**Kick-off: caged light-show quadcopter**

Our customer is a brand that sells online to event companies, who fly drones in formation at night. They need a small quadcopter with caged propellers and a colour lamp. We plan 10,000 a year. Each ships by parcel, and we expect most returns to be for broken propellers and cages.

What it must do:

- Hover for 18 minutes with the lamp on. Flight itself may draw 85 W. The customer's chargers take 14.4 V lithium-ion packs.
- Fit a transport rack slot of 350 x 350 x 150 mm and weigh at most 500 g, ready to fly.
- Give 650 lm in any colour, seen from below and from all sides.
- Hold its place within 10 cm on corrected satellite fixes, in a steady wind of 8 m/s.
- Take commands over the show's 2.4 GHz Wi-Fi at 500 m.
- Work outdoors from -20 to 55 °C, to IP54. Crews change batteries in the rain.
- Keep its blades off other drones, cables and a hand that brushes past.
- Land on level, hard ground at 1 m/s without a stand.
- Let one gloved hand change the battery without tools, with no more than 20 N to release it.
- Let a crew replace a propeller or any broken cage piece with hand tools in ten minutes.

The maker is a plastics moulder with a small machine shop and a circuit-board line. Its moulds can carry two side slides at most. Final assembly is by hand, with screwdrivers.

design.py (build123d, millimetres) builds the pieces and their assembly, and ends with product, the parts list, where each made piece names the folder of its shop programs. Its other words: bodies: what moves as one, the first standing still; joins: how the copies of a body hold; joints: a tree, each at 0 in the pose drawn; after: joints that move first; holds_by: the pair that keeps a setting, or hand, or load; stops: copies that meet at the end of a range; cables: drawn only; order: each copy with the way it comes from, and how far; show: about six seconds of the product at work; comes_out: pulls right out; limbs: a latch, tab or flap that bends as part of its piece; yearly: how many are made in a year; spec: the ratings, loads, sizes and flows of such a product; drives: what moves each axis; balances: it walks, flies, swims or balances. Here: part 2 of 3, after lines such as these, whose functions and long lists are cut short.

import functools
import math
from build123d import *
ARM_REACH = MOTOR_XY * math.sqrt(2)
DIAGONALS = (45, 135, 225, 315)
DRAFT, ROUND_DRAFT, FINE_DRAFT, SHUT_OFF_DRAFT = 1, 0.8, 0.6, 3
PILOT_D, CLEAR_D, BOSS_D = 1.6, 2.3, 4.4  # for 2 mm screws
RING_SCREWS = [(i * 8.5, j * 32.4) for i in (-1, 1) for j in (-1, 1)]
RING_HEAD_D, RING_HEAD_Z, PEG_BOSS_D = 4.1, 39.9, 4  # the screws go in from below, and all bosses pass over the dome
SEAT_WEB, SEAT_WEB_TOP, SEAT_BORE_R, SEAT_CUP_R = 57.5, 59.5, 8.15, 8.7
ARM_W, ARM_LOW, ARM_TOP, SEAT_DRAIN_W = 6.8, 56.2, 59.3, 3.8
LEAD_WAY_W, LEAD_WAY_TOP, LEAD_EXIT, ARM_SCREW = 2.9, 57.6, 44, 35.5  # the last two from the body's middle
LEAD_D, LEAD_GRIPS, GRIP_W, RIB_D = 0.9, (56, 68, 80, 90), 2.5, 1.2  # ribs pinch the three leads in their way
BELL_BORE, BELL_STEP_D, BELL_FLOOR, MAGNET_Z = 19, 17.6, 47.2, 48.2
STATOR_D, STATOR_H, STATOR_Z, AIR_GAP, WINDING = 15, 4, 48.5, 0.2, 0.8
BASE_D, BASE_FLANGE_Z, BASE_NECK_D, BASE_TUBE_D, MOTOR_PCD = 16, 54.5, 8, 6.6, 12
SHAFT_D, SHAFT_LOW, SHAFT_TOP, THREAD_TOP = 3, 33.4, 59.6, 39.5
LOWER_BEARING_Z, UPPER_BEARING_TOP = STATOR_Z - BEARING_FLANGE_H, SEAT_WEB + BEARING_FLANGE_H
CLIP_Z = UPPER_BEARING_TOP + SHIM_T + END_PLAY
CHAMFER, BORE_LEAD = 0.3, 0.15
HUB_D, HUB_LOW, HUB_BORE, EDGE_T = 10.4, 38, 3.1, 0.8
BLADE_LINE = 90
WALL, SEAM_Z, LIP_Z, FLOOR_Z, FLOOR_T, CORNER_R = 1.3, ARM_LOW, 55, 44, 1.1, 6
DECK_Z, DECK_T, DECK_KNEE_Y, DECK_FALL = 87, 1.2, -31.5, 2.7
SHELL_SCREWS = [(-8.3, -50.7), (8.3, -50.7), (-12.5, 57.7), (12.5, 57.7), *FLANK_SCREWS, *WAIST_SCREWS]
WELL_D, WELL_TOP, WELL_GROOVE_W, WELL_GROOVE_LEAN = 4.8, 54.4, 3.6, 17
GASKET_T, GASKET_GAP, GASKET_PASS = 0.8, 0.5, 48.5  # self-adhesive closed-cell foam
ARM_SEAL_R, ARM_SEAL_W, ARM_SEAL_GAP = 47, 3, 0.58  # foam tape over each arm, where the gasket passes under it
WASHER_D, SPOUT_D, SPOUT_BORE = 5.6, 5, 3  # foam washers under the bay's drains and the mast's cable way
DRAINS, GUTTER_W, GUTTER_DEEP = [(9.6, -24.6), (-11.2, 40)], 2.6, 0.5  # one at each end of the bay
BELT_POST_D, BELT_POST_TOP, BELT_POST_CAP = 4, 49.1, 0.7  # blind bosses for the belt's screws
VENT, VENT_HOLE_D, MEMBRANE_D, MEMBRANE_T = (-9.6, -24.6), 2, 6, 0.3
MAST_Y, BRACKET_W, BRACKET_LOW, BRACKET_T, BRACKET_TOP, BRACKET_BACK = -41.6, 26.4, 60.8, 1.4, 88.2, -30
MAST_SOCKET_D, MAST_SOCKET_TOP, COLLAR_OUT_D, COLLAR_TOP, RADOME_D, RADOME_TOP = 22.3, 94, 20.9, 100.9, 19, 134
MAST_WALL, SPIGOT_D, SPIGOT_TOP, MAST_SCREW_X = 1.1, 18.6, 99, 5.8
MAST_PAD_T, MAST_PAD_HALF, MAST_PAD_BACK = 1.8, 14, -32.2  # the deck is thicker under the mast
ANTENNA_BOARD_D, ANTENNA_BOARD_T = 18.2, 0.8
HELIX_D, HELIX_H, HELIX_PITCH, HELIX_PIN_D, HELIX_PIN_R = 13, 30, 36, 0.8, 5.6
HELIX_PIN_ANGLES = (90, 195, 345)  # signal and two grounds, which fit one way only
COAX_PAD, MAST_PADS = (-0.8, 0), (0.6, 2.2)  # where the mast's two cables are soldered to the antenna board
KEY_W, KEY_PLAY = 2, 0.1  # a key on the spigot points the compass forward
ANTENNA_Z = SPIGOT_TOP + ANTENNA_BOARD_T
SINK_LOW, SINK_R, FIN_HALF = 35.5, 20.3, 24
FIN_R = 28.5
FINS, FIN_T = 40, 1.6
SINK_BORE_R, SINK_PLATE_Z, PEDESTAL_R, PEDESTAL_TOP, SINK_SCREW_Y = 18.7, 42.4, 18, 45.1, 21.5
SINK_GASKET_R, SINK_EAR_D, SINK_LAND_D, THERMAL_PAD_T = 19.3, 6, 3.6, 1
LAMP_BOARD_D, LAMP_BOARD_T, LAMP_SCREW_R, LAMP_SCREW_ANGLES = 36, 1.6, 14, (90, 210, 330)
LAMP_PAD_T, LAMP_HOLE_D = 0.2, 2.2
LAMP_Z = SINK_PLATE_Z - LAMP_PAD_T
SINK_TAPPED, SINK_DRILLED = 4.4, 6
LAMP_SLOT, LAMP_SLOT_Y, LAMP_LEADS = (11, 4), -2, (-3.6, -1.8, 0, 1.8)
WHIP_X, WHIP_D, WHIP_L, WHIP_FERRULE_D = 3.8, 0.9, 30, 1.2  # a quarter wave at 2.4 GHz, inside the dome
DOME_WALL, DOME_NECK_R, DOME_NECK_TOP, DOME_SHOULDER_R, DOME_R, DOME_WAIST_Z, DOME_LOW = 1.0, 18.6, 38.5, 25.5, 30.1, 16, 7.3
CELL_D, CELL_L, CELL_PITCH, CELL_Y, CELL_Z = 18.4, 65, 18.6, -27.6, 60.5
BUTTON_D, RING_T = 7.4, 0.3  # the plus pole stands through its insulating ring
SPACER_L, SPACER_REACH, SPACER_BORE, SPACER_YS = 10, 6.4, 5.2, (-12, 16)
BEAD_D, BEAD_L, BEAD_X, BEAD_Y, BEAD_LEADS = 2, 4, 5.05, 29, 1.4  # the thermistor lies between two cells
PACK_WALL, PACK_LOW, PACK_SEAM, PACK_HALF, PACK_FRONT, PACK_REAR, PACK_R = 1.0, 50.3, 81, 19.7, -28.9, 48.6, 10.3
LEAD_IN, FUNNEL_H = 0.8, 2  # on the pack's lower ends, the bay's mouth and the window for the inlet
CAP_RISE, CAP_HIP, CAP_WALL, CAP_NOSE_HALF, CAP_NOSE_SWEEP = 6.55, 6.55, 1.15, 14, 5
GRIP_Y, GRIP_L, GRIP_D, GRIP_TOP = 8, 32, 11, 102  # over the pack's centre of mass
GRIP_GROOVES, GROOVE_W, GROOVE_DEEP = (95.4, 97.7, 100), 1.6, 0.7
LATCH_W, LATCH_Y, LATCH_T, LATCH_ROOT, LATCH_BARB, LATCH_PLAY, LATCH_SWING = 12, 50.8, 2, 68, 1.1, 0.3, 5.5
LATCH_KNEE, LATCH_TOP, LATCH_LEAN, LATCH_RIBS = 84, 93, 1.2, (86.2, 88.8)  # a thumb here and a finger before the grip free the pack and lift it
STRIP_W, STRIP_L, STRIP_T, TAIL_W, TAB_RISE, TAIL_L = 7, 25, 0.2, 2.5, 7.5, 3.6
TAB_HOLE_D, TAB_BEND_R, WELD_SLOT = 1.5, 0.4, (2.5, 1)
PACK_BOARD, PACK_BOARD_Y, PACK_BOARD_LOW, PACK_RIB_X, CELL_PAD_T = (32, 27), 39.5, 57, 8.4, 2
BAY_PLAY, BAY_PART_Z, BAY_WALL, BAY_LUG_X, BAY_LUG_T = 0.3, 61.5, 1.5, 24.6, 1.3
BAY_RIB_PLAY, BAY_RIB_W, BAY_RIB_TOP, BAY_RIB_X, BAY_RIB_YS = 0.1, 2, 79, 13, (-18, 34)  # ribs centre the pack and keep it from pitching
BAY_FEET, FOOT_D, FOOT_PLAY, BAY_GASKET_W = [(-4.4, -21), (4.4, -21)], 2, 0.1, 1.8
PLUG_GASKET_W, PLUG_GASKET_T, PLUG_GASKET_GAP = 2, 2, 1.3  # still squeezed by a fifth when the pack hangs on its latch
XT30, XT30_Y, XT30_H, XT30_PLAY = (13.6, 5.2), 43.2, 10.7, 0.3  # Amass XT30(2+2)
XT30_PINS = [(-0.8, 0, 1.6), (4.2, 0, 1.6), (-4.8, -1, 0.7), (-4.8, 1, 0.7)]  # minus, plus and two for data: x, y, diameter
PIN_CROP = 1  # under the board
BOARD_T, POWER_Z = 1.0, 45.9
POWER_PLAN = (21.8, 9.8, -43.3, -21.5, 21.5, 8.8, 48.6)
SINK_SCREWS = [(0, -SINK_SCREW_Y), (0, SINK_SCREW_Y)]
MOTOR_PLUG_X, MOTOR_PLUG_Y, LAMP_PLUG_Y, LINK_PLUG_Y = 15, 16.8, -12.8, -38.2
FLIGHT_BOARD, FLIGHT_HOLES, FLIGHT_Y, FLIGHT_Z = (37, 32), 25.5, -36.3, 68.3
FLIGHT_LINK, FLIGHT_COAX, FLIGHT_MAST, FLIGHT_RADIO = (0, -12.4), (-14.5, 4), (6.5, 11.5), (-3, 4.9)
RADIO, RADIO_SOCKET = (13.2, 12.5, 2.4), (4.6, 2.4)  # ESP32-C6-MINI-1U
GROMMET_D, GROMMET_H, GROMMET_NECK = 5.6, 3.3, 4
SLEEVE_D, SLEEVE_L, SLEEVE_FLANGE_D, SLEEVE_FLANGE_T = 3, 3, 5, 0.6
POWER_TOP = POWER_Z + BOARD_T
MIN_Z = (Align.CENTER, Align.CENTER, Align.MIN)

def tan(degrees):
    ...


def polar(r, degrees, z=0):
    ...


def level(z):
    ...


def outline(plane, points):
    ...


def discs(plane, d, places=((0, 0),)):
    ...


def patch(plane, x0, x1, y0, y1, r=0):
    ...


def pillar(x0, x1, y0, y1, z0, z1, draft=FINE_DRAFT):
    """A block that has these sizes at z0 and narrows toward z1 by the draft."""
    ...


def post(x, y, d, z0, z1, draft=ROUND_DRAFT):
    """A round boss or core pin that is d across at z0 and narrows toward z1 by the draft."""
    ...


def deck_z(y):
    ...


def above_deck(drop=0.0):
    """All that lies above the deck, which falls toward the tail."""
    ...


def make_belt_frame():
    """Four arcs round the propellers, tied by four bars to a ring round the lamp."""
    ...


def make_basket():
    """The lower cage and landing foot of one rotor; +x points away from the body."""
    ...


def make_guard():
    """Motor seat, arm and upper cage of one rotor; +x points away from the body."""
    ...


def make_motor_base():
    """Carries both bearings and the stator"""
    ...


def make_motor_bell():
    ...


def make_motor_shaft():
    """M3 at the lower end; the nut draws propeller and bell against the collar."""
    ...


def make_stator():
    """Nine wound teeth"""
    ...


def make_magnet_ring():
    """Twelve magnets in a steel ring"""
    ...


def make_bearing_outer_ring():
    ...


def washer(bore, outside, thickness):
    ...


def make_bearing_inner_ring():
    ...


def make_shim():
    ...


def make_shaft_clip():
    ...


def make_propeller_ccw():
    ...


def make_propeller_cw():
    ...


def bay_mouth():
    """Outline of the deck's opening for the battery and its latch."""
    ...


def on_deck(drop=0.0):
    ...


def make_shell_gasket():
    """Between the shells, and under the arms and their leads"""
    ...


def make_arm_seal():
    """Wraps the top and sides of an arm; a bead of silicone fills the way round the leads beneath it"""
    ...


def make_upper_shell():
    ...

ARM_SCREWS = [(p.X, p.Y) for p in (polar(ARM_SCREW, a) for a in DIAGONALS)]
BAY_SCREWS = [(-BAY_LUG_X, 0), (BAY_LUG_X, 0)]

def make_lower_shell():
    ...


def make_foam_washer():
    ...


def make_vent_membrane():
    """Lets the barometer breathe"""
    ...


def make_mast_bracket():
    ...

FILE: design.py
def make_radome():
    """Its collar slips over the bracket's spigot and holds the antenna board down."""
    collar, bore, r = COLLAR_OUT_D / 2, SPIGOT_D / 2 + 0.04, RADOME_D / 2
    tip, slip = r - (RADOME_TOP - COLLAR_TOP) * tan(FINE_DRAFT), (ANTENNA_Z - MAST_SOCKET_TOP) * tan(ROUND_DRAFT)
    with BuildPart() as radome:
        with BuildSketch(Plane.XZ) as wall:
            with BuildLine():
                Polyline((0, RADOME_TOP - 0.3 - MAST_WALL), (tip - MAST_WALL, RADOME_TOP - 0.3 - MAST_WALL), (r - MAST_WALL, ANTENNA_Z), (bore - slip, ANTENNA_Z), (bore, MAST_SOCKET_TOP),
                         (collar, MAST_SOCKET_TOP), (collar - slip - 0.02, COLLAR_TOP), (r, COLLAR_TOP), (tip, RADOME_TOP - 0.3), (0, RADOME_TOP), close=True)
            make_face()
            fillet([v for v in wall.vertices() if v.Y > RADOME_TOP - 2 and v.X > 1], 0.8)
            fillet([v for v in wall.vertices() if abs(v.Y - COLLAR_TOP) < 0.01 and v.X > r + 0.1], 0.4)
        revolve(axis=Axis.Z)
    return radome.part


HELIX_PINS = [(p.X, p.Y) for p in (polar(HELIX_PIN_R, a) for a in HELIX_PIN_ANGLES)]


def make_helix_antenna():
    """Four arms on a tube, wound left-handed for the satellites' right-hand waves; its foot phases and matches them"""
    r, foot = HELIX_D / 2 - 0.3, 3
    with BuildPart() as arm:
        with BuildLine() as path:
            Helix(HELIX_PITCH, HELIX_H - foot, r, center=(0, 0, foot - 1), lefthand=True)
        sweep(discs(Plane(path.line @ 0, z_dir=path.line % 0), 0.6), path.line, is_frenet=True)
    with BuildPart() as antenna:
        revolve(outline(Plane.XZ, [(r - 1.2, 0), (HELIX_D / 2 + 0.1, 0), (HELIX_D / 2 + 0.1, foot), (r, foot), (r, HELIX_H), (r - 0.6, HELIX_H), (r - 0.6, foot), (0, foot), (0, 1.5), (r - 1.2, 1.5)]), Axis.Z)
        with PolarLocations(0, 4, 45):
            add(arm.part)
        extrude(discs(Plane.XY, HELIX_PIN_D, HELIX_PINS), -2 * ANTENNA_BOARD_T)
    return antenna.part


def make_antenna_board():
    """Carries the helix, its amplifier and the compass, clear of the battery's current"""
    with BuildPart() as board:
        with BuildSketch():
            Circle(ANTENNA_BOARD_D / 2)
            with Locations(*HELIX_PINS):
                Circle(HELIX_PIN_D / 2 + 0.1, mode=Mode.SUBTRACT)
            add(patch(Plane.XY, -KEY_W / 2 - KEY_PLAY, KEY_W / 2 + KEY_PLAY, SPIGOT_D / 2 - MAST_WALL - 0.35, SPIGOT_D, 0.5), mode=Mode.SUBTRACT)
        extrude(amount=ANTENNA_BOARD_T)
    return board.part


# ======================================================================== lamp
LAMP_SCREWS = [(p.X, p.Y) for p in (polar(LAMP_SCREW_R, a) for a in LAMP_SCREW_ANGLES)]


def lamp_slot(plane):
    long, wide = LAMP_SLOT
    return patch(plane, -long / 2, long / 2, LAMP_SLOT_Y - wide / 2, LAMP_SLOT_Y + wide / 2, wide / 2 - 0.2)


def sink_seal(z, grow):
    """The gasket's outline: a ring round the pedestal, with an ear round each screw's land."""
    with BuildSketch(level(z)) as seal:
        Circle(SINK_GASKET_R + grow)
        Circle(PEDESTAL_R + 0.05 - grow / 3, mode=Mode.SUBTRACT)
        with Locations(*SINK_SCREWS):
            Circle(SINK_EAR_D / 2 + 2 * grow)
            Circle(SINK_LAND_D / 2 + 0.05 - grow / 3, mode=Mode.SUBTRACT)
    return seal.sketch


@functools.cache
def sink_casting():
    """A finned cup; its pedestal reaches through the shell's floor to the motor drivers."""
    mouth = SINK_BORE_R + (SINK_PLATE_Z - SINK_LOW) * tan(3.5)
    with BuildPart() as sink:
        revolve(outline(Plane.XZ, [(0, SINK_LOW), (SINK_R + 0.3, SINK_LOW), (SINK_R, FLOOR_Z), (PEDESTAL_R, FLOOR_Z), (PEDESTAL_R - 0.2, PEDESTAL_TOP), (0, PEDESTAL_TOP)]), Axis.Z)
        for angle in (360 * k / FINS for k in range(FINS)):
            if abs(angle % 180 - 90) > 10:
                reach = min(FIN_R, FIN_HALF / abs(math.cos(math.radians(angle))))
                add(pillar(SINK_R - 0.6, reach, -FIN_T / 2, FIN_T / 2, SINK_LOW, FLOOR_Z - 0.4, 1.8), rotation=(0, 0, angle))
        for x, y in SINK_SCREWS:
            add(post(x, y, SINK_EAR_D + 0.5, SINK_LOW, FLOOR_Z, 1.8))
        extrude(sink_seal(FLOOR_Z, 0.15), -GASKET_GAP, mode=Mode.SUBTRACT)
        with BuildSketch(Plane.XZ) as cup:
            Polygon((0, SINK_LOW), (mouth, SINK_LOW), (SINK_BORE_R, SINK_PLATE_Z), (0, SINK_PLATE_Z), align=None)
            fillet(cup.vertices().sort_by_distance((SINK_BORE_R, SINK_PLATE_Z))[0], 0.6)
        revolve(axis=Axis.Z, mode=Mode.SUBTRACT)
        extrude(lamp_slot(level(SINK_PLATE_Z)), PEDESTAL_TOP - SINK_PLATE_Z, taper=6, mode=Mode.SUBTRACT)
    return sink.part


def make_heat_sink():
    with BuildPart() as sink:
        add(sink_casting())
        extrude(discs(level(SINK_PLATE_Z), 2, LAMP_SCREWS), PEDESTAL_TOP - SINK_PLATE_Z, mode=Mode.SUBTRACT)  # M2
        extrude(discs(level(FLOOR_Z), 2, SINK_SCREWS), -SINK_TAPPED, mode=Mode.SUBTRACT)  # M2
        extrude(discs(level(FLOOR_Z), PILOT_D, SINK_SCREWS), -SINK_DRILLED, mode=Mode.SUBTRACT)
    return sink.part


def make_thermal_pad():
    """Between the power board and the sink's pedestal"""
    with BuildPart() as pad:
        extrude(discs(Plane.XY, 2 * PEDESTAL_R - 1), THERMAL_PAD_T)
        extrude(lamp_slot(Plane.XY), THERMAL_PAD_T, mode=Mode.SUBTRACT)
    return pad.part


def make_sink_gasket():
    """Between the sink and the shell's floor"""
    with BuildPart() as gasket:
        extrude(sink_seal(0, 0), GASKET_T)
    return gasket.part


def make_lamp_thermal_pad():
    """Filled silicone on glass cloth: it passes the lamp board's heat and keeps its vias off the sink"""
    with BuildPart() as pad:
        extrude(discs(Plane.XY, LAMP_BOARD_D), LAMP_PAD_T)
        extrude(discs(Plane.XY, LAMP_HOLE_D, LAMP_SCREWS), LAMP_PAD_T, mode=Mode.SUBTRACT)
        extrude(lamp_slot(Plane.XY), LAMP_PAD_T, mode=Mode.SUBTRACT)
    return pad.part


def make_lamp_board():
    """Lies on the sink over its thermal pad and shines down into the dome"""
    with BuildPart() as board:
        extrude(discs(Plane.XY, LAMP_BOARD_D), LAMP_BOARD_T)
        extrude(discs(Plane.XY, LAMP_HOLE_D, LAMP_SCREWS), LAMP_BOARD_T, mode=Mode.SUBTRACT)
        extrude(discs(Plane.XY, WHIP_FERRULE_D + 0.1, [(-WHIP_X, LAMP_SLOT_Y)]), LAMP_BOARD_T, mode=Mode.SUBTRACT)
    return board.part


def make_radio_antenna():
    """Hangs below all metal; its ferrule is soldered into the lamp board, which is its ground plane"""
    r, ferrule, tip = WHIP_D / 2, WHIP_FERRULE_D / 2, -LAMP_BOARD_T - WHIP_L
    with BuildPart() as whip:
        revolve(outline(Plane.XZ, [(0, tip), (r, tip), (r, -LAMP_BOARD_T - 0.6), (ferrule, -LAMP_BOARD_T - 0.4), (ferrule, 0), (ferrule + 0.3, 0), (ferrule + 0.3, 0.5), (0, 0.5)]), Axis.Z)
    return whip.part


@functools.cache
def dome_body(inset=0.0, neck_top=DOME_NECK_TOP):
    """The skin of the dome, or with an inset the room inside it."""
    neck, shoulder, low = DOME_NECK_R - inset, SINK_LOW - inset, DOME_LOW + inset
    with BuildPart() as body:
        with BuildSketch(Plane.XZ) as half:
            with BuildLine():
                Polyline((0, low), (20 - inset / 5, low), (DOME_R - 2 - 0.7 * inset, low + 3.4 - 0.3 * inset), (DOME_R - inset + 0.3, DOME_WAIST_Z), (DOME_SHOULDER_R - 0.7 * inset, shoulder),
                         (neck, shoulder), (neck, neck_top), (0, neck_top), close=True)
            make_face()
            corners = half.vertices().filter_by(lambda v: v.X > DOME_NECK_R + 0.1).sort_by(Axis.Y)
            for corner, r in zip(corners, (16, 5, 5, 4)):
                fillet(half.vertices().sort_by_distance(corner)[0], r - inset)
            fillet(half.vertices().sort_by_distance((neck, shoulder))[0], 0.3 + inset)
        revolve(axis=Axis.Z)
    return body.part


def make_dome():
    with BuildPart() as dome:
        add(dome_body())
        add(dome_body(DOME_WALL), mode=Mode.SUBTRACT)
    return dome.part


# ======================================================================== battery and bay
def trough(grow, low, top, r):
    """The pack's outside, or one that is larger all round by grow, with round bilges."""
    with BuildPart() as body:
        add(pillar(-PACK_HALF - grow, PACK_HALF + grow, PACK_FRONT - grow, PACK_REAR + grow, low, top, -FINE_DRAFT))
        fillet(body.edges().filter_by(Axis.Y).group_by(Axis.Z)[0], r)
    return body.part


def xt30_window(z, grow=XT30_PLAY):
    return patch(level(z), -XT30[0] / 2 - grow, XT30[0] / 2 + grow, XT30_Y - XT30[1] / 2 - grow, XT30_Y + XT30[1] / 2 + grow, 1 + grow)


CATCH_Z = deck_z(LATCH_Y + LATCH_T + LATCH_BARB) - DECK_T - LATCH_PLAY


def make_battery_case():
    """A trough for the cells; its latch catches under the deck"""
    tip, front = LATCH_Y + LATCH_T, PACK_BOARD_Y + BOARD_T
    pad = lambda z, proud=0: (tip + LATCH_LEAN * (z - LATCH_KNEE) / (LATCH_TOP - LATCH_KNEE) + proud, z)
    ribs = [point for z in LATCH_RIBS for point in (pad(z - 0.7), pad(z - 0.3, 0.5), pad(z + 0.3, 0.5), pad(z + 0.9))]
    with BuildPart() as latch:
        extrude(outline(Plane.YZ, [
            (PACK_REAR - 0.3, LATCH_ROOT - 3.4), (tip - 0.2, LATCH_ROOT - 1.4), (tip, PACK_SEAM - 3.5), (tip + LATCH_BARB, PACK_SEAM - 0.2), (tip + LATCH_BARB, CATCH_Z),
            (tip, CATCH_Z), pad(LATCH_KNEE), *ribs, pad(LATCH_TOP - 1.9), pad(LATCH_TOP - 1.3, 1.4), pad(LATCH_TOP, 1.15), pad(LATCH_TOP, 0.5 - LATCH_T),
            (LATCH_Y + 0.1, LATCH_KNEE), (LATCH_Y - 0.2, LATCH_ROOT + 0.5), (LATCH_Y - 0.7, LATCH_ROOT), (PACK_REAR - 0.3, LATCH_ROOT)]), LATCH_W, both=True)
        with BuildPart(mode=Mode.INTERSECT):
            add(pillar(-LATCH_W / 2, LATCH_W / 2, 0, 60, PACK_SEAM, LATCH_TOP))
            add(pillar(-LATCH_W / 2, LATCH_W / 2, 0, 60, PACK_SEAM, PACK_LOW))
    with BuildPart() as case:
        add(trough(0, PACK_LOW, PACK_SEAM, PACK_R))
        chamfer([e for e in case.edges() if e.bounding_box().size.Y < 1 and e.center().Z < PACK_LOW + 0.1], LEAD_IN)
        add(latch.part)
        add(trough(0.02 - PACK_WALL, PACK_LOW + PACK_WALL, PACK_SEAM, PACK_R - PACK_WALL), mode=Mode.SUBTRACT)
        for x in (-PACK_RIB_X, PACK_RIB_X):  # the protection board stands on these ribs, and they back the latch's root
            add(pillar(x - 0.72, x + 0.72, PACK_BOARD_Y - 0.2, PACK_REAR - 0.5, PACK_LOW + 0.6, PACK_BOARD_LOW))
            add(pillar(x - 0.64, x + 0.64, front, PACK_REAR - 0.5, PACK_BOARD_LOW, PACK_BOARD_LOW + 2))
            add(pillar(x - 0.61, x + 0.61, front + 2.5, PACK_REAR - 0.5, PACK_BOARD_LOW + 2, LATCH_ROOT + 4))
        extrude(xt30_window(PACK_LOW + PACK_WALL, XT30_PLAY + 1), FUNNEL_H - PACK_WALL, taper=DRAFT)
        extrude(xt30_window(PACK_LOW), FUNNEL_H, mode=Mode.SUBTRACT)
        loft([xt30_window(PACK_LOW, XT30_PLAY + LEAD_IN), xt30_window(PACK_LOW + FUNNEL_H - 0.5)], ruled=True, mode=Mode.SUBTRACT)
    return case.part


@functools.cache
def cap_body(inset=0.0):
    """The hipped cap of the battery, or with an inset the room inside it."""
    grow = (PACK_SEAM - PACK_LOW) * tan(FINE_DRAFT) - inset
    half, front, rear = PACK_HALF + grow, PACK_FRONT - grow, PACK_REAR + grow

    def gable(y):
        eaves, ridge = deck_z(y) + 0.2 - 0.41 * inset, deck_z(y) + CAP_RISE - inset
        side = [(half + 1, PACK_SEAM), (half + 1, eaves - 1), (half - CAP_HIP + 0.59 * inset, ridge)]
        return outline(Plane.XZ.offset(-y), [*side, *[(-x, z) for x, z in reversed(side)]])

    with BuildPart() as body:
        loft([gable(DECK_KNEE_Y), gable(rear + 1)], ruled=True)
        add(pillar(-half, half, front, rear, PACK_SEAM, 100), mode=Mode.INTERSECT)
        fillet([e for e in body.edges() if e.bounding_box().min.Z > PACK_SEAM + 1], 1.6 - inset)
    return body.part


def grip_plan(z, inset=0.0):
    with BuildSketch(level(z)) as sketch:
        with Locations((0, GRIP_Y)):
            SlotCenterToCenter(GRIP_L - GRIP_D, GRIP_D - 2 * inset + 2 * (GRIP_TOP - z) * tan(DRAFT), rotation=90)
    return sketch.sketch


def grip_body(inset=0.0):
    """The upright grip on the cap, grooved all round, or with an inset the room inside it."""
    top, foot = GRIP_TOP - min(inset, CAP_WALL), deck_z(GRIP_Y + GRIP_L) + CAP_RISE - 2 * CAP_WALL
    grooves = [(z + side * GROOVE_W / width, deep) for z in GRIP_GROOVES for side, width, deep in ((-1, 2, 0), (-1, 4, GROOVE_DEEP), (1, 4, GROOVE_DEEP), (1, 2, 0))]
    rows = [(foot, inset), (top, inset)] if inset else [(foot, 0), *grooves, (top - 0.4, 0), (top, 0.4)]
    with BuildPart() as grip:
        loft([grip_plan(*row) for row in rows], ruled=True)
    return grip.part


def make_battery_cap():
    board_top, back = PACK_BOARD_LOW + PACK_BOARD[1] + 0.1, PACK_BOARD_Y + BOARD_T
    inside = PACK_REAR + (PACK_SEAM - PACK_LOW) * tan(FINE_DRAFT) - PACK_WALL
    with BuildPart() as room:
        add(cap_body(CAP_WALL))
        add(grip_body(CAP_WALL + GROOVE_DEEP / 2))
        for x in (-PACK_RIB_X, PACK_RIB_X):  # ribs over the protection board
            add(pillar(x - 0.68, x + 0.68, PACK_BOARD_Y - 0.2, PACK_REAR, DECK_Z + CAP_RISE, board_top), mode=Mode.SUBTRACT)
            add(pillar(x - 0.58, x + 0.58, back, PACK_REAR, board_top, PACK_SEAM), mode=Mode.SUBTRACT)
        for y in (GRIP_Y - GRIP_L / 2 - 4, GRIP_Y + GRIP_L / 2 + 4):  # ribs that hold the cells down
            add(pillar(-CELL_PITCH / 2 - 2, CELL_PITCH / 2 + 2, y - 0.58, y + 0.58, DECK_Z + CAP_RISE, CELL_Z + CELL_PITCH + CELL_D / 2 + 0.3), mode=Mode.SUBTRACT)
    with BuildPart() as cap:
        add(cap_body())
        add(grip_body())
        for i in (-1, 1):  # the front sweeps back beside the mast
            nose, wing = PACK_FRONT - (PACK_SEAM - PACK_LOW) * tan(FINE_DRAFT), PACK_HALF + 1
            facet = [(i * (CAP_NOSE_HALF - 2), nose - 1), (i * (CAP_NOSE_HALF - 2), nose - 0.1), (i * wing, nose - 0.1 + (wing - CAP_NOSE_HALF + 2) * tan(CAP_NOSE_SWEEP)), (i * wing, nose - 1)]
            loft([outline(level(z), [(x, y + (z - DECK_Z) * tan(DRAFT)) for x, y in facet]) for z in (DECK_Z + 0.3, DECK_Z + CAP_RISE)], ruled=True, mode=Mode.SUBTRACT)
        add(room.part, mode=Mode.SUBTRACT)
        for x in (-PACK_RIB_X, PACK_RIB_X):  # tongues that set the cap on the case
            add(pillar(x - 0.54, x + 0.54, back + 0.05, inside - 0.06, PACK_SEAM, PACK_SEAM - 1.5))
    return cap.part


def make_cell():
    """The plus pole is at z = 0."""
    with BuildPart() as cell:
        with Locations((0, 0, RING_T)):
            Cylinder(CELL_D / 2, CELL_L - RING_T, align=MIN_Z)
        chamfer(cell.edges().filter_by(GeomType.CIRCLE), 0.4)
        Cylinder(BUTTON_D / 2, RING_T, align=MIN_Z)
    return cell.part


def make_cell_insulator():
    """Keeps the strip on a plus pole off the rim of the can"""
    return washer(BUTTON_D + 0.6, CELL_D - 0.2, RING_T)


def make_cell_spacer():
    """The four cells are bonded to two of these, which hold them apart; the sense wires pass through"""
    with BuildPart() as spacer:
        add(pillar(-SPACER_REACH, SPACER_REACH, -SPACER_REACH, SPACER_REACH, 0, SPACER_L))
        with GridLocations(CELL_PITCH, CELL_PITCH, 2, 2):
            add(post(0, 0, CELL_D + 0.04, 0, SPACER_L, -FINE_DRAFT), mode=Mode.SUBTRACT)
        add(post(0, 0, SPACER_BORE, 0, SPACER_L), mode=Mode.SUBTRACT)
    return spacer.part


def make_cell_thermistor():
    """Bonded between two cells"""
    with BuildPart() as bead:
        Cylinder(BEAD_D / 2, BEAD_L, align=MIN_Z)
        fillet(bead.edges().group_by(Axis.Z)[0], 0.8)
    return bead.part


def make_cell_link():
    """Joins two cells; a sense wire is soldered beside its middle"""
    with BuildPart() as link:
        with BuildSketch():
            RectangleRounded(STRIP_L, STRIP_W, 1)
            with GridLocations(CELL_PITCH, 0, 2, 1):
                SlotCenterToCenter(*WELD_SLOT, mode=Mode.SUBTRACT)
        extrude(amount=STRIP_T)
    return link.part


def make_cell_tab():
    """An end terminal of the pack; its tail is soldered into the protection board"""
    with BuildPart() as tab:
        with BuildSketch():
            RectangleRounded(STRIP_W, STRIP_W, 0.1)
            Circle(TAB_HOLE_D / 2, mode=Mode.SUBTRACT)
        extrude(amount=STRIP_T)
        with BuildSketch(Plane.YZ) as side:
            Polygon((STRIP_W / 2, 0), (TAB_RISE + STRIP_T / 2, 0), (TAB_RISE + STRIP_T / 2, TAIL_L), (TAB_RISE - STRIP_T / 2, TAIL_L), (TAB_RISE - STRIP_T / 2, STRIP_T), (STRIP_W / 2, STRIP_T), align=None)
            fillet(side.vertices().sort_by_distance((TAB_RISE + STRIP_T, 0))[0], TAB_BEND_R + STRIP_T)
            fillet(side.vertices().sort_by_distance((TAB_RISE - STRIP_T / 2, STRIP_T))[0], TAB_BEND_R)
        extrude(amount=TAIL_W / 2, both=True)
    return tab.part


PACK_BOARD_Z = PACK_BOARD_LOW + PACK_BOARD[1] / 2
SENSE_HOLES = [(2, CELL_Z + CELL_PITCH / 2 - PACK_BOARD_Z), (0, 5.4), (-2, CELL_Z + CELL_PITCH / 2 - PACK_BOARD_Z)]
BEAD_HOLES = [(-BEAD_X + i * BEAD_LEADS / 2, SENSE_HOLES[0][1]) for i in (-1, 1)]
TAB_HOLES = [(x, CELL_Z + TAB_RISE - PACK_BOARD_Z) for x in (-CELL_PITCH / 2, CELL_PITCH / 2)]


def make_cell_pad():
    """Foam between the cells' ends and the protection board, whose leads are cropped to half its thickness"""
    with BuildPart() as pad:
        with BuildSketch():
            RectangleRounded(*PACK_BOARD, 2)
            with Locations((0, TAB_HOLES[0][1])):
                SlotCenterToCenter(CELL_PITCH, 5, mode=Mode.SUBTRACT)
            with Locations((0, 2.5)):
                SlotCenterToCenter(5, 7, rotation=90, mode=Mode.SUBTRACT)
        extrude(amount=CELL_PAD_T)
    return pad.part


def make_protection_board():
    """Stands behind the cells"""
    with BuildPart() as board:
        with BuildSketch():
            RectangleRounded(*PACK_BOARD, 2)
            with Locations(*TAB_HOLES):
                Circle(TAIL_W / 2 + 0.05, mode=Mode.SUBTRACT)
        extrude(amount=BOARD_T)
    return board.part


FLIGHT_SCREWS = [(i * FLIGHT_HOLES / 2, j * FLIGHT_HOLES / 2) for i in (-1, 1) for j in (-1, 1)]
SLEEVE_Y = FLIGHT_Y + (SLEEVE_L - BOARD_T) / 2
POCKET_HALF, POCKET_REAR, POCKET_LOW = LATCH_W / 2 + 0.8, LATCH_Y + LATCH_T + LATCH_BARB + 0.3, LATCH_ROOT - 4


def bay_body(wall):
    """The outside of the bay for a wall of that thickness; it is widest at the lugs."""
    grow = BAY_PLAY + wall + (BAY_PART_Z - PACK_LOW) * tan(FINE_DRAFT)
    with BuildPart() as body:
        add(trough(BAY_PLAY + wall, PACK_LOW - wall / BAY_WALL, BAY_PART_Z, PACK_R + 0.9 * wall))
        add(pillar(-PACK_HALF - grow, PACK_HALF + grow, PACK_FRONT - grow, PACK_REAR + grow, BAY_PART_Z, DECK_Z + 1))
        add(pillar(-POCKET_HALF - wall, POCKET_HALF + wall, PACK_REAR, POCKET_REAR + wall, BAY_PART_Z, DECK_Z + 1))
    return body.part


def gutter(drain, z, grow=0.0):
    """Leads the rain from the gap at an end of the pack to the drain there."""
    x, y = drain
    end = PACK_REAR + BAY_PLAY + grow if y > 0 else PACK_FRONT - BAY_PLAY - grow
    return patch(level(z), x - GUTTER_W / 2 - grow, x + GUTTER_W / 2 + grow, *sorted((end, y)))

def make_battery_bay():
    """A tub that guides the battery, drains through the floor and carries the flight board"""
    front = Plane.XZ.offset(-SLEEVE_Y)
    bosses = [(x, FLIGHT_Z + z) for x, z in FLIGHT_SCREWS]
    with BuildPart() as room:
        add(trough(BAY_PLAY, PACK_LOW, DECK_Z + 1, PACK_R + 0.2))
        for i in (-1, 1):
            side, x = i * (PACK_HALF + BAY_RIB_PLAY), i * BAY_RIB_X
            for y in BAY_RIB_YS:
                add(pillar(*sorted((side, side + 2 * i)), y - BAY_RIB_W / 2, y + BAY_RIB_W / 2, PACK_LOW, BAY_RIB_TOP), mode=Mode.SUBTRACT)
            for end, way in ((PACK_FRONT - BAY_RIB_PLAY, -2), (PACK_REAR + BAY_RIB_PLAY, 2)):
                add(pillar(*sorted((x, x + i * BAY_RIB_W)), *sorted((end, end + way)), PACK_LOW, BAY_RIB_TOP), mode=Mode.SUBTRACT)
    with BuildPart() as bay:
        add(bay_body(BAY_WALL))
        with BuildSketch(level(BAY_PART_Z)):
            SlotCenterToCenter(2 * BAY_LUG_X, BOSS_D + 0.6)
            with Locations(*BAY_SCREWS):
                Circle(CLEAR_D / 2, mode=Mode.SUBTRACT)
        extrude(amount=BAY_LUG_T)
        extrude(discs(front, BOSS_D, bosses), PACK_FRONT - 1 - SLEEVE_Y, dir=(0, 1, 0), taper=-DRAFT)
        extrude(discs(front, PILOT_D, bosses), 4.9, dir=(0, 1, 0), mode=Mode.SUBTRACT)
        extrude(xt30_window(PACK_LOW, PLUG_GASKET_W + 1.1), PLUG_GASKET_GAP + 1, dir=(0, 0, -1))
        extrude(xt30_window(PACK_LOW, XT30_PLAY + 1.15), PACK_LOW - POWER_TOP - FOOT_PLAY, dir=(0, 0, -1), taper=FINE_DRAFT)
        add([post(x, y, FOOT_D, PACK_LOW, POWER_TOP + FOOT_PLAY) for x, y in BAY_FEET])
        for drain in DRAINS:
            add(post(*drain, SPOUT_D, PACK_LOW, FLOOR_Z + FLOOR_T + GASKET_GAP))
            extrude(gutter(drain, PACK_LOW, 1), GUTTER_DEEP + 0.95, dir=(0, 0, -1))
        add(pillar(DRAINS[1][0], -XT30[0] / 2, DRAINS[1][1], XT30_Y - 1, PACK_LOW, POWER_TOP + 0.3))  # ties the rear spout to the collar
        add(room.part, mode=Mode.SUBTRACT)
        for drain in DRAINS:
            extrude(gutter(drain, PACK_LOW - GUTTER_DEEP), 1.5, dir=(0, 0, 1), mode=Mode.SUBTRACT)
            add(post(*drain, SPOUT_BORE, PACK_LOW + 1, FLOOR_Z), mode=Mode.SUBTRACT)
        add(pillar(-POCKET_HALF, POCKET_HALF, PACK_REAR, POCKET_REAR, POCKET_LOW, DECK_Z + 1, -FINE_DRAFT), mode=Mode.SUBTRACT)
        add(above_deck(DECK_T + GASKET_GAP), mode=Mode.SUBTRACT)
        extrude(xt30_window(PACK_LOW, PLUG_GASKET_W + 0.15), -PLUG_GASKET_GAP, mode=Mode.SUBTRACT)
        extrude(xt30_window(POWER_TOP, XT30_PLAY - 0.05), PACK_LOW - POWER_TOP, taper=-FINE_DRAFT, mode=Mode.SUBTRACT)
    return bay.part


def make_bay_gasket():
    """Between the bay's rim and the deck"""
    half, front = bay_mouth()[0]
    rear = bay_mouth()[1][1]
    with BuildPart() as gasket:
        with BuildSketch():
            for grow, r, mode in ((BAY_GASKET_W, 1.5, Mode.ADD), (0, 0.3, Mode.SUBTRACT)):
                add(patch(Plane.XY, -half - grow, half + grow, front - grow, rear + 0.1 + grow, r), mode=mode)
                add(patch(Plane.XY, -POCKET_HALF - 0.25 - grow, POCKET_HALF + 0.25 + grow, 0, POCKET_REAR + 0.3 + grow, r), mode=mode)
        extrude(amount=GASKET_T)
    return gasket.part


def make_plug_gasket():
    """Hugs the battery's inlet, between the bay's floor and the pack"""
    with BuildPart() as gasket:
        extrude(xt30_window(0, PLUG_GASKET_W), PLUG_GASKET_T)
        extrude(xt30_window(0, -0.1), PLUG_GASKET_T, mode=Mode.SUBTRACT)
    return gasket.part


# ======================================================================== boards and plugs
def make_power_board():
    """Lies on the floor's bosses; the lamp's leads come up through its slot"""
    half, nose, front, start, end, tail, rear = POWER_PLAN
    side = [(nose, front), (half, start), (half, end), (tail, rear)]
    with BuildPart() as board:
        extrude(outline(Plane.XY, [*side, *[(-x, y) for x, y in reversed(side)]]), BOARD_T, dir=(0, 0, 1))
        fillet(board.edges().filter_by(Axis.Z), 3)
        extrude(discs(Plane.XY, 2.2, SINK_SCREWS), BOARD_T, mode=Mode.SUBTRACT)
        extrude(discs(Plane.XY, BELT_POST_D + 0.5, RING_SCREWS), BOARD_T, mode=Mode.SUBTRACT)
        extrude(discs(Plane.XY, SPOUT_D + 0.5, DRAINS[:1]), BOARD_T, mode=Mode.SUBTRACT)
        with BuildSketch():  # a notch for the rear spout
            with Locations(Pos(*DRAINS[1]) * Rot(0, 0, 155) * Pos(5, 0)):
                SlotCenterToCenter(10, SPOUT_D + 0.5)
        extrude(amount=BOARD_T, mode=Mode.SUBTRACT)
        for x, y, d in XT30_PINS:
            extrude(discs(Plane.XY, d + 0.2, [(x, XT30_Y + y)]), BOARD_T, mode=Mode.SUBTRACT)
        extrude(lamp_slot(Plane.XY), BOARD_T, mode=Mode.SUBTRACT)
    return board.part


def make_flight_board():
    """Stands on four grommets before the bay, on the usual 25.5 mm square"""
    with BuildPart() as board:
        with BuildSketch():
            RectangleRounded(*FLIGHT_BOARD, 2)
            with Locations(*FLIGHT_SCREWS):
                Circle(GROMMET_NECK / 2, mode=Mode.SUBTRACT)
        extrude(amount=BOARD_T)
    return board.part


def make_grommet():
    bore, r, neck, cheek = SLEEVE_D / 2, GROMMET_D / 2, GROMMET_NECK / 2, (GROMMET_H - BOARD_T) / 2
    with BuildPart() as grommet:
        revolve(outline(Plane.XZ, [(bore, 0), (r, 0), (r, cheek), (neck, cheek), (neck, cheek + BOARD_T), (r, cheek + BOARD_T), (r, GROMMET_H), (bore, GROMMET_H)]), Axis.Z)
    return grommet.part


def make_grommet_sleeve():
    """The screw tightens on it, and it sets the grommet's squeeze."""
    bore, r, flange, top = 1.05, SLEEVE_D / 2, SLEEVE_FLANGE_D / 2, SLEEVE_L + SLEEVE_FLANGE_T
    with BuildPart() as sleeve:
        revolve(outline(Plane.XZ, [(bore, 0), (r, 0), (r, SLEEVE_L), (flange, SLEEVE_L), (flange, top), (bore, top)]), Axis.Z)
    return sleeve.part


def side_plug(width, depth, height, plug_width, plug_depth):
    """A board socket with its keyed plug in it; the wires leave toward +y."""
    with BuildPart() as plug:
        Box(width, depth, height, align=MIN_Z)
        extrude(patch(level(0.2), -plug_width / 2, plug_width / 2, 0, depth / 2 + plug_depth), height - 0.4)
    return plug.part


def make_motor_plug():
    return side_plug(11, 7.4, 2, 7.6, 2)


def make_lamp_plug():
    return side_plug(10.4, 6, 2, 7.2, 2)


def make_link_plug():
    return side_plug(12, 4.4, 2.9, 11, 2)


def top_plug(ways):
    """A JST SH board socket with its keyed plug in it; the wires leave upward."""
    with BuildPart() as plug:
        Box(ways + 2, 2.9, 4.3, align=MIN_Z)
        Box(ways + 1, 2.4, 5.8, align=MIN_Z)
    return plug.part


def make_flight_plug():
    return top_plug(10)


def make_mast_plug():
    return top_plug(4)


def make_radio_module():
    """With the antenna's plug on its socket; the cable leaves toward +x."""
    x, y = RADIO_SOCKET
    with BuildPart() as module:
        Box(*RADIO[:2], 0.8, align=MIN_Z)
        extrude(patch(level(0.8), 0.6 - RADIO[0] / 2, x - 1.6, 0.6 - RADIO[1] / 2, RADIO[1] / 2 - 0.6), RADIO[2] - 0.8)
        extrude(discs(level(0.8), 2, [RADIO_SOCKET]), 1.5)
        extrude(patch(level(1.2), x, RADIO[0] / 2, y - 0.6, y + 0.6), 1.1)
    return module.part


def make_coax_plug():
    with BuildPart() as plug:
        Box(2.6, 2.6, 0.4, align=MIN_Z)
        Cylinder(1.1, 2.4, align=MIN_Z)
        extrude(patch(level(0.9), -0.8, 0.8, -3, 0), 1.5)
    return plug.part


def make_battery_inlet():
    long, wide = XT30[0] / 2, XT30[1] / 2
    with BuildPart() as inlet:
        extrude(patch(Plane.XY, -long, long, -wide, wide, 1), XT30_H)
        chamfer(inlet.edges().group_by(Axis.Z)[-1], CHAMFER)
        extrude(patch(level(XT30_H), 0.7 - long, long - 0.7, 0.65 - wide, wide - 0.65, 0.8), -6, mode=Mode.SUBTRACT)
        for x, y, d in XT30_PINS:
            extrude(discs(level(XT30_H - 6), d, [(x, y)]), 5)
            extrude(discs(Plane.XY, d, [(x, y)]), -BOARD_T - PIN_CROP)
    return inlet.part


def make_battery_outlet():
    long, wide, board = XT30[0] / 2, XT30[1] / 2, PACK_BOARD_Y + BOARD_T - XT30_Y
    with BuildPart() as outlet:
        extrude(patch(level(XT30_PLAY), 0.15 - long, long - 0.15, board, wide, 0.5), 4)
        extrude(patch(level(XT30_PLAY + 2), -long - 0.55, long + 0.55, board, board + 2), 2)  # ears, whose pins are soldered in
        extrude(patch(level(XT30_PLAY), 0.8 - long, long - 0.8, 0.75 - wide, wide - 0.75, 0.8), -6)
        for x, y, d in XT30_PINS:
            extrude(patch(level(XT30_PLAY + 4), x - d / 2, x + d / 2, board, y + d / 2), 4.05 + y + d / 2)
            extrude(discs(Plane.XY, d, [(x, y)]), -6, mode=Mode.SUBTRACT)
    return outlet.part


# ======================================================================== fasteners
def pan_screw(length, head_d, head_h, tip_d, tip_l):
    with BuildPart() as screw:
        revolve(outline(Plane.XZ, [(0, -length), (tip_d / 2, -length), (1, tip_l - length), (1, 0), (head_d / 2, 0), (head_d / 2, head_h / 2), (1.25, head_h), (0, head_h)]), Axis.Z)
        with BuildSketch(level(head_h)):
            Rectangle(2, 0.5)
            Rectangle(0.5, 2)
        extrude(amount=-0.9, mode=Mode.SUBTRACT)
    return screw.part


def machine_screw(length):
    return pan_screw(length, 4, 1.6, 1.5, 0.24)


def tapping_screw(length):
    return pan_screw(length, 3.8, 1.66, 0.4, 1.6)


def make_propeller_nut():
    with BuildPart() as nut:
        with BuildSketch():
            RegularPolygon(2.75, 6, major_radius=False)
        extrude(amount=2.4)
        revolve(outline(Plane.XZ, [(0, 2.4), (2.6, 2.4), (2.6, 3.4), (2.2, 4), (0, 4)]), Axis.Z)
        extrude(discs(Plane.XY, SHAFT_D), 4, mode=Mode.SUBTRACT)
    return nut.part


# ======================================================================== assembly
ARMS = [Rot(0, 0, a) * Pos(ARM_REACH, 0, 0) for a in DIAGONALS]
ROTORS = [arm * Rot(0, 0, BLADE_LINE) for arm in ARMS]
FLIP = Rot(180, 0, 0)
BEARINGS = [place for arm in ARMS for place in (arm * Pos(0, 0, LOWER_BEARING_Z), arm * Pos(0, 0, UPPER_BEARING_TOP) * FLIP)]
FACE_FRONT, FACE_REAR = Rot(90, 0, 0), Rot(0, 0, 180) * Rot(90, 0, 0)
FLIGHT = Pos(0, FLIGHT_Y, FLIGHT_Z) * FACE_FRONT
CELLS = [(i * CELL_PITCH / 2, CELL_Z + j * CELL_PITCH) for i, j in ((-1, 0), (-1, 1), (1, 1), (1, 0))]
CELL_PLACES = [Pos(x, CELL_Y + k % 2 * CELL_L, z) * (FACE_FRONT if k % 2 else FACE_REAR) for k, (x, z) in enumerate(CELLS)]
CORNERS = [(1, 1), (-1, 1), (-1, -1), (1, -1)]

if __name__ == "__main__":
    guard, basket, base, bell, shaft = make_guard(), make_basket(), make_motor_base(), make_motor_bell(), make_motor_shaft()
    stator, magnets, outer_ring, inner_ring = make_stator(), make_magnet_ring(), make_bearing_outer_ring(), make_bearing_inner_ring()
    shim, clip, nut, ccw, cw = make_shim(), make_shaft_clip(), make_propeller_nut(), make_propeller_ccw(), make_propeller_cw()
    cell, link, tab, grommet, motor_plug = make_cell(), make_cell_link(), make_cell_tab(), make_grommet(), make_motor_plug()
    motor_screw, lamp_screw, sink_screw, body_screw = machine_screw(5), machine_screw(4), machine_screw(6), tapping_screw(8)
    sleeve, foam_washer, arm_seal, insulator, spacer = make_grommet_sleeve(), make_foam_washer(), make_arm_seal(), make_cell_insulator(), make_cell_spacer()
    assembly = Compound(children=[
        Pos(0, 0, 0) * make_lower_shell(),  # Lower shell-1
        Pos(0, 0, 0) * make_upper_shell(),  # Upper shell-1
        Pos(0, 0, SEAM_Z) * make_shell_gasket(),  # Shell gasket-1
        Pos(0, 0, 0) * make_belt_frame(),  # Belt frame-1
        *[arm * guard for arm in ARMS],  # Guard
        *[arm * Pos(ARM_SEAL_R - ARM_REACH, 0, 0) * arm_seal for arm in ARMS],  # Arm seal
        *[arm * basket for arm in ARMS],  # Basket
        *[arm * base for arm in ARMS],  # Motor base
        *[arm * Pos(0, 0, STATOR_Z) * stator for arm in ARMS],  # Motor stator
        *[place * outer_ring for place in BEARINGS],  # Bearing outer ring
        *[place * inner_ring for place in BEARINGS],  # Bearing inner ring
        *[rotor * shaft for rotor in ROTORS],  # Motor shaft
        *[rotor * bell for rotor in ROTORS],  # Motor bell
        *[rotor * Pos(0, 0, MAGNET_Z) * magnets for rotor in ROTORS],  # Motor magnet ring
        *[rotor * Pos(0, 0, UPPER_BEARING_TOP) * shim for rotor in ROTORS],  # Shim
        *[rotor * Pos(0, 0, CLIP_Z) * clip for rotor in ROTORS],  # Shaft clip
        *[rotor * ccw for rotor in ROTORS[0::2]],  # Propeller CCW
        *[rotor * cw for rotor in ROTORS[1::2]],  # Propeller CW
        *[rotor * Pos(0, 0, HUB_LOW) * FLIP * nut for rotor in ROTORS],  # Propeller nut
        *[arm * Pos(polar(MOTOR_PCD / 2, a, SEAT_WEB_TOP)) * motor_screw for arm in ARMS for a in DIAGONALS],  # Motor screw
        Pos(0, 0, 0) * make_heat_sink(),  # Heat sink-1
        Pos(0, 0, FLOOR_Z - GASKET_GAP) * make_sink_gasket(),  # Sink gasket-1
        Pos(0, 0, PEDESTAL_TOP) * make_thermal_pad(),  # Thermal pad-1
        Pos(0, 0, LAMP_Z) * make_lamp_thermal_pad(),  # Lamp thermal pad-1
        Pos(0, 0, LAMP_Z) * Rot(0, 180, 0) * make_lamp_board(),  # Lamp board-1
        Pos(WHIP_X, LAMP_SLOT_Y, LAMP_Z) * make_radio_antenna(),  # Radio antenna-1
        *[Pos(x, y, LAMP_Z - LAMP_BOARD_T) * FLIP * lamp_screw for x, y in LAMP_SCREWS],  # Lamp screw
        Pos(0, 0, 0) * make_dome(),  # Dome-1
        Pos(0, 0, POWER_Z) * make_power_board(),  # Power board-1
        *[Pos(i * MOTOR_PLUG_X, j * MOTOR_PLUG_Y, POWER_TOP) * Rot(0, 0, 90 - 90 * j) * motor_plug for i, j in CORNERS],  # Motor plug
        Pos(0, LAMP_PLUG_Y, POWER_TOP) * make_lamp_plug(),  # Lamp plug-1
        Pos(0, LINK_PLUG_Y, POWER_TOP) * Rot(0, 0, 180) * make_link_plug(),  # Link plug-1
        Pos(0, XT30_Y, POWER_TOP) * make_battery_inlet(),  # Battery inlet-1
        *[Pos(x, y, POWER_TOP) * sink_screw for x, y in SINK_SCREWS],  # Sink screw
        *[Pos(x, y, RING_HEAD_Z) * FLIP * body_screw for x, y in RING_SCREWS],  # Body screw
        *[Pos(x, y, ARM_TOP) * body_screw for x, y in ARM_SCREWS],  # Body screw
        *[Pos(x, y, BAY_PART_Z + BAY_LUG_T) * body_screw for x, y in BAY_SCREWS],  # Body screw
        *[Pos(x, SLEEVE_Y - SLEEVE_L - SLEEVE_FLANGE_T, FLIGHT_Z + z) * FACE_FRONT * body_screw for x, z in FLIGHT_SCREWS],  # Body screw
        *[Pos(x, y, WELL_TOP) * FLIP * body_screw for x, y in SHELL_SCREWS],  # Body screw
        *[Pos(x, MAST_Y, DECK_Z - MAST_PAD_T) * FLIP * body_screw for x in (-MAST_SCREW_X, MAST_SCREW_X)],  # Body screw
        Pos(0, 0, 0) * make_battery_bay(),  # Battery bay-1
        on_deck(DECK_T + GASKET_T).location * make_bay_gasket(),  # Bay gasket-1
        Pos(0, 0, PACK_LOW - PLUG_GASKET_GAP) * make_plug_gasket(),  # Plug gasket-1
        *[Pos(x, y, FLOOR_Z + FLOOR_T) * foam_washer for x, y in DRAINS],  # Foam washer
        Pos(0, MAST_Y, DECK_Z) * foam_washer,  # Foam washer-3
        Pos(*VENT, FLOOR_Z + FLOOR_T) * make_vent_membrane(),  # Vent membrane-1
        FLIGHT * make_flight_board(),  # Flight board-1
        *[FLIGHT * Pos(x, z, (BOARD_T - GROMMET_H) / 2) * grommet for x, z in FLIGHT_SCREWS],  # Grommet
        *[FLIGHT * Pos(x, z, (BOARD_T - SLEEVE_L) / 2) * sleeve for x, z in FLIGHT_SCREWS],  # Grommet sleeve
        FLIGHT * Pos(*FLIGHT_LINK, BOARD_T) * make_flight_plug(),  # Flight plug-1
        FLIGHT * Pos(*FLIGHT_COAX, BOARD_T) * make_coax_plug(),  # Coax plug-1
        FLIGHT * Pos(*FLIGHT_MAST, BOARD_T) * Rot(0, 0, 90) * make_mast_plug(),  # Mast plug-1
        FLIGHT * Pos(*FLIGHT_RADIO, BOARD_T) * make_radio_module(),  # Radio module-1
        Pos(0, 0, 0) * make_mast_bracket(),  # Mast bracket-1
        Pos(0, MAST_Y, SPIGOT_TOP) * make_antenna_board(),  # Antenna board-1
        Pos(0, MAST_Y, ANTENNA_Z) * make_helix_antenna(),  # Helix antenna-1
        Pos(0, MAST_Y, 0) * make_radome(),  # Radome-1
        Pos(0, 0, 0) * make_battery_case(),  # Battery case-1
        Pos(0, 0, 0) * make_battery_cap(),  # Battery cap-1
        *[place * cell for place in CELL_PLACES],  # Cell
        *[place * insulator for place in CELL_PLACES],  # Cell insulator
        *[Pos(0, y, CELL_Z + CELL_PITCH / 2) * FACE_REAR * spacer for y in SPACER_YS],  # Cell spacer
        Pos(BEAD_X, BEAD_Y, CELL_Z + CELL_PITCH / 2) * FACE_REAR * make_cell_thermistor(),  # Cell thermistor-1
        *[Pos(i * CELL_PITCH / 2, CELL_Y, CELL_Z + CELL_PITCH / 2) * FACE_FRONT * Rot(0, 0, 90) * link for i in (-1, 1)],  # Cell link
        Pos(0, CELL_Y + CELL_L, CELL_Z + CELL_PITCH) * FACE_REAR * link,  # Cell link-3
        *[Pos(i * CELL_PITCH / 2, CELL_Y + CELL_L, CELL_Z) * FACE_REAR * tab for i in (-1, 1)],  # Cell tab
        Pos(0, PACK_BOARD_Y - CELL_PAD_T, PACK_BOARD_Z) * FACE_REAR * make_cell_pad(),  # Cell pad-1
        Pos(0, PACK_BOARD_Y, PACK_BOARD_Z) * FACE_REAR * make_protection_board(),  # Protection board-1
        Pos(0, XT30_Y, POWER_TOP + XT30_H) * make_battery_outlet(),  # Battery outlet-1
    ])


def copies(name, count):
    return [f"{name}-{k}" for k in range(1, count + 1)]


def made(name, material, finish, **more):
    return name, {"folder": name.lower().replace(" ", "_"), "material": material, "finish": finish, **more}


def bought(name, sold_as, material, finish, grams, **more):
    return name, {"bought": sold_as, "material": material, "finish": finish, "grams": grams, **more}


def tapped(places, top, bottom):
    return [{"male": False, "d": 2, "pitch": 0.4, "from": [x, y, top], "to": [x, y, bottom]} for x, y in places]


def put(names, way, travel, **more):
    return {"put": [names] if isinstance(names, str) else names, "from": list(way), "travel": travel, **more}


UP, DOWN, FRONT, REAR = (0, 0, 1), (0, 0, -1), (0, -1, 0), (0, 1, 0)
BLACK, GREY = "#232426 plastic", "#c9cacc plastic"
ROTOR_NAMES = ("rear right rotor", "rear left rotor", "front left rotor", "front right rotor")
PROPELLERS = ("Propeller CCW-1", "Propeller CW-1", "Propeller CCW-2", "Propeller CW-2")
BEARING = "flanged ball bearing MF52ZZ 2 x 5 x 2.5"
# The motor's ratings are estimates for this frame size, cooled by its propeller's wash.
MOTOR = "frameless brushless outrunner motor 1504, 9 slots, 12 magnets, 1600 rpm/V, 14.4 V, 28 W continuous, 5 A peak, sensorless"
BATTERY = ["Battery case-1", "Battery cap-1", *copies("Cell", 4), *copies("Cell insulator", 4), *copies("Cell spacer", 2), "Cell thermistor-1",
           *copies("Cell link", 3), *copies("Cell tab", 2), "Cell pad-1", "Protection board-1", "Battery outlet-1"]
BODY_SCREWS = copies("Body screw", 24)
SELF_ADHESIVE = [("Shell gasket-1", "Lower shell-1"), ("Sink gasket-1", "Heat sink-1"), ("Bay gasket-1", "Upper shell-1"), ("Plug gasket-1", "Battery bay-1"),
                 ("Foam washer-1", "Lower shell-1"), ("Foam washer-2", "Lower shell-1"), ("Foam washer-3", "Upper shell-1"), ("Vent membrane-1", "Lower shell-1"),
                 ("Thermal pad-1", "Heat sink-1"), ("Lamp thermal pad-1", "Heat sink-1"), ("Cell pad-1", "Protection board-1"),
                 *zip(copies("Arm seal", 4), copies("Guard", 4)), *zip(copies("Cell insulator", 4), copies("Cell", 4))]


def rotor_parts(n):
    return [f"Motor shaft-{n}", f"Motor bell-{n}", f"Motor magnet ring-{n}", f"Shim-{n}", f"Shaft clip-{n}", f"Propeller nut-{n}",
            f"Bearing inner ring-{2 * n - 1}", f"Bearing inner ring-{2 * n}", PROPELLERS[n - 1]]


def arm_joins(n):
    return [[f"Motor stator-{n}", f"Motor base-{n}", "glue"], [f"Motor magnet ring-{n}", f"Motor bell-{n}", "glue"], [f"Motor bell-{n}", f"Motor shaft-{n}", "press"],
            *[[f"Bearing outer ring-{k}", f"Motor base-{n}", "glue"] for k in (2 * n - 1, 2 * n)],
            [f"Shaft clip-{n}", f"Motor shaft-{n}", "snap"], [f"Basket-{n}", f"Guard-{n}", "snap"], [f"Basket-{n}", "Belt frame-1", "snap"],
            [f"Motor plug-{n}", "Power board-1", "solder"]]


def arm_steps(n):
    """Builds one motor and screws it into its guard. The bell is balanced with a dab of epoxy before its shaft slides through the bearings."""
    bearing = lambda k: [f"Bearing outer ring-{k}", f"Bearing inner ring-{k}"]
    return [
        {"group": f"bell {n}", "steps": [{"put": [f"Motor bell-{n}"]}, put(f"Motor shaft-{n}", UP, 16), put(f"Motor magnet ring-{n}", UP, 14)]},
        {"group": f"motor {n}", "steps": [
            {"put": [f"Motor base-{n}"]}, put(bearing(2 * n - 1), DOWN, 5), put(bearing(2 * n), UP, 5), put(f"Motor stator-{n}", DOWN, 8), put(f"@bell {n}", DOWN, 14),
            put(f"Shim-{n}", UP, 4), put(f"Shaft clip-{n}", polar(-1, DIAGONALS[n - 1] + BLADE_LINE), 10)]},
        {"group": f"arm {n}", "steps": [{"put": [f"Guard-{n}"]}, put(f"@motor {n}", DOWN, 20), put(copies("Motor screw", 4 * n)[-4:], UP, 12), put(f"Arm seal-{n}", UP, 5)]}]


def cable(d, finish, *points):
    return {"d": d, "finish": finish, "through": [[body, list(at), list(way)] for body, at, way in points]}


def motor_lead(i, j, k):
    """Lead k of the motor in corner i, j: from the winding, along the arm's channel and down the shell's wall to its plug."""
    side = lambda x, y, z: (i * x, j * y, z)
    arm = lambda r, z: side((r - LEAD_D * k) / math.sqrt(2), (r + LEAD_D * k) / math.sqrt(2), z)
    inward, lane, pin, z = side(-1, -1, 0), 29.6 + k, MOTOR_PLUG_X - 2 * k, LEAD_WAY_TOP - LEAD_D / 2
    return cable(LEAD_D, "black rubber", *[("airframe", at, way) for at, way in (
        (arm(ARM_REACH - 5.5, BASE_FLANGE_Z - 0.7), inward), (arm(ARM_REACH - 8, BASE_FLANGE_Z - 0.6), inward), (arm(ARM_REACH - 15.5, z), inward), (arm(80, z), inward),
        (arm(65, z), inward), (arm(50, z), inward), (arm(LEAD_EXIT, z), inward), (side(26.5, lane, 55.6), side(-1, 0, -1)), (side(20.5, lane, 50.3), side(-1, 0, -0.6)),
        (side(pin, MOTOR_PLUG_Y + 5.7, POWER_TOP + 1), side(0, -1, 0)))])


def hull_cable(d, finish, *points):
    return cable(d, finish, *[("airframe", at, way) for at, way in points])


def lamp_lead(k, finish):
    x, pin = LAMP_LEADS[k], 1.5 * k - 2.25
    return hull_cable(0.8, finish, ((x, LAMP_SLOT_Y, LAMP_Z), UP), ((x, LAMP_SLOT_Y + 0.6, PEDESTAL_TOP), UP),
                      (((x + pin) / 2, LAMP_SLOT_Y - 2.2, POWER_TOP + 1.1), FRONT), ((pin, LAMP_PLUG_Y + 5, POWER_TOP + 1), FRONT))


def link_lead(x, finish):
    """Plugged into the power board before that goes in, and into the flight board while the bay is held above the hull; its slack lies in the nose."""
    mouth, z = FLIGHT_Y - BOARD_T - 5.8, FLIGHT_Z + FLIGHT_LINK[1]
    return hull_cable(0.7, finish, ((x, LINK_PLUG_Y - 4.2, POWER_TOP + 1.5), FRONT), ((x, -46.6, 50.6), (0, -1, 1.1)), ((x, -50, 57), UP), ((x, -49.8, 68), UP), ((x, -47.5, 70.3), REAR),
                      ((x, -45.2, 68), DOWN), ((x, mouth - 2.3, z + 2.3), DOWN), ((x, mouth, z), REAR))


def satellite_lead():
    """Its slack lies beside the bay, so that the upper shell can be held aside while it is plugged."""
    x, y = COAX_PAD
    return hull_cable(1.13, "black rubber", ((x, MAST_Y + y, SPIGOT_TOP), DOWN), ((x, MAST_Y, DECK_Z - 3), DOWN), ((-6, -43, 78.5), (-1, -0.1, -0.3)), ((-17, -42, 75.5), (-1, 0.6, -0.3)),
                      ((-23.3, -31, 72), REAR), ((-23.3, -20, 72), REAR), ((-23.6, -15.5, 67.5), DOWN), ((-23.8, -20, 63), FRONT), ((-23.6, -32, 63), FRONT), ((-19, -39, 63.8), (1, -0.3, 0.2)),
                      ((FLIGHT_COAX[0], FLIGHT_Y - BOARD_T - 1.7, FLIGHT_Z + FLIGHT_COAX[1] - 3), UP))


def mast_lead():
    """Threaded up through the deck before it is soldered; its slack lies in the nose."""
    x, y = MAST_PADS
    return hull_cable(1.5, "grey rubber", ((x, MAST_Y + y, SPIGOT_TOP), DOWN), ((x, MAST_Y, MAST_SOCKET_TOP - 1), DOWN), ((x, MAST_Y, DECK_Z - 6), DOWN), ((6.4, -42, 66), (0.2, 0, -1)),
                      ((11.8, -42.8, 59), (1, 0, 0)), ((16.8, -44, 64), UP), ((14.2, -46.6, 71), (-0.6, -0.3, 1)), ((9.4, -47.7, 76.4), (-1, 0, 1.15)),
                      ((FLIGHT_MAST[0], FLIGHT_Y - BOARD_T - 5.8, FLIGHT_Z + FLIGHT_MAST[1]), REAR))


def radio_lead():
    """From the dome along the power board, and round the flight board's edge to the radio."""
    x, z = FLIGHT_RADIO[0] + RADIO[0] / 2, FLIGHT_Z + FLIGHT_RADIO[1] + RADIO_SOCKET[1]
    return hull_cable(0.81, "grey rubber", ((WHIP_X, LAMP_SLOT_Y, LAMP_Z + 0.5), UP), ((WHIP_X, LAMP_SLOT_Y + 0.3, PEDESTAL_TOP + 0.6), UP), ((5.6, -4.2, 48.6), (0.6, -1, 0)),
                      ((6.6, -11, 48.7), FRONT), ((6.2, -22, 48.4), FRONT), ((5.4, -32, 48.4), FRONT), ((8.6, -35.4, 49.4), (1, -0.2, 0.3)), ((17, -36, 51.5), (1, 0, 0.5)), ((21, -37, 58), UP),
                      ((21, -37, 70), UP), ((15.5, FLIGHT_Y - BOARD_T - 1.8, z), (-1, 0, 0)), ((x, FLIGHT_Y - BOARD_T - 1.8, z), (-1, 0, 0)))


def thermistor_lead(i):
    z = CELL_Z + CELL_PITCH / 2
    return cable(0.4, "black rubber", ("battery", (BEAD_X + i * 0.4, BEAD_Y + BEAD_L, z), REAR), ("battery", (BEAD_X + i * BEAD_LEADS / 2, PACK_BOARD_Y, z), REAR))


def sense_lead(i):
    x, z = i * SENSE_HOLES[0][0], CELL_Z + CELL_PITCH / 2
    return cable(0.7, "yellow rubber", ("battery", (i * 6, CELL_Y, z), REAR), ("battery", (x, CELL_Y + 12, z), REAR), ("battery", (x, 20, z), REAR), ("battery", (x, PACK_BOARD_Y, z), REAR))


product = {
    "name": "Caged light-show quadcopter drone",
    "yearly": 10000,
    "pieces": dict([
        made("Lower shell", "ASA", GREY), made("Upper shell", "ASA", GREY),
        *[made(name, "foam", "#c9cacc foam") for name in ("Shell gasket", "Sink gasket", "Bay gasket", "Plug gasket", "Foam washer")],
        made("Belt frame", "PA6", BLACK), made("Guard", "PA6-GF30", BLACK), made("Basket", "PA6", BLACK),
        made("Motor base", "aluminium 6061-T6", "aluminium", threads=tapped([(p.X, p.Y) for p in (polar(MOTOR_PCD / 2, a) for a in DIAGONALS)], SEAT_WEB, BASE_FLANGE_Z)),
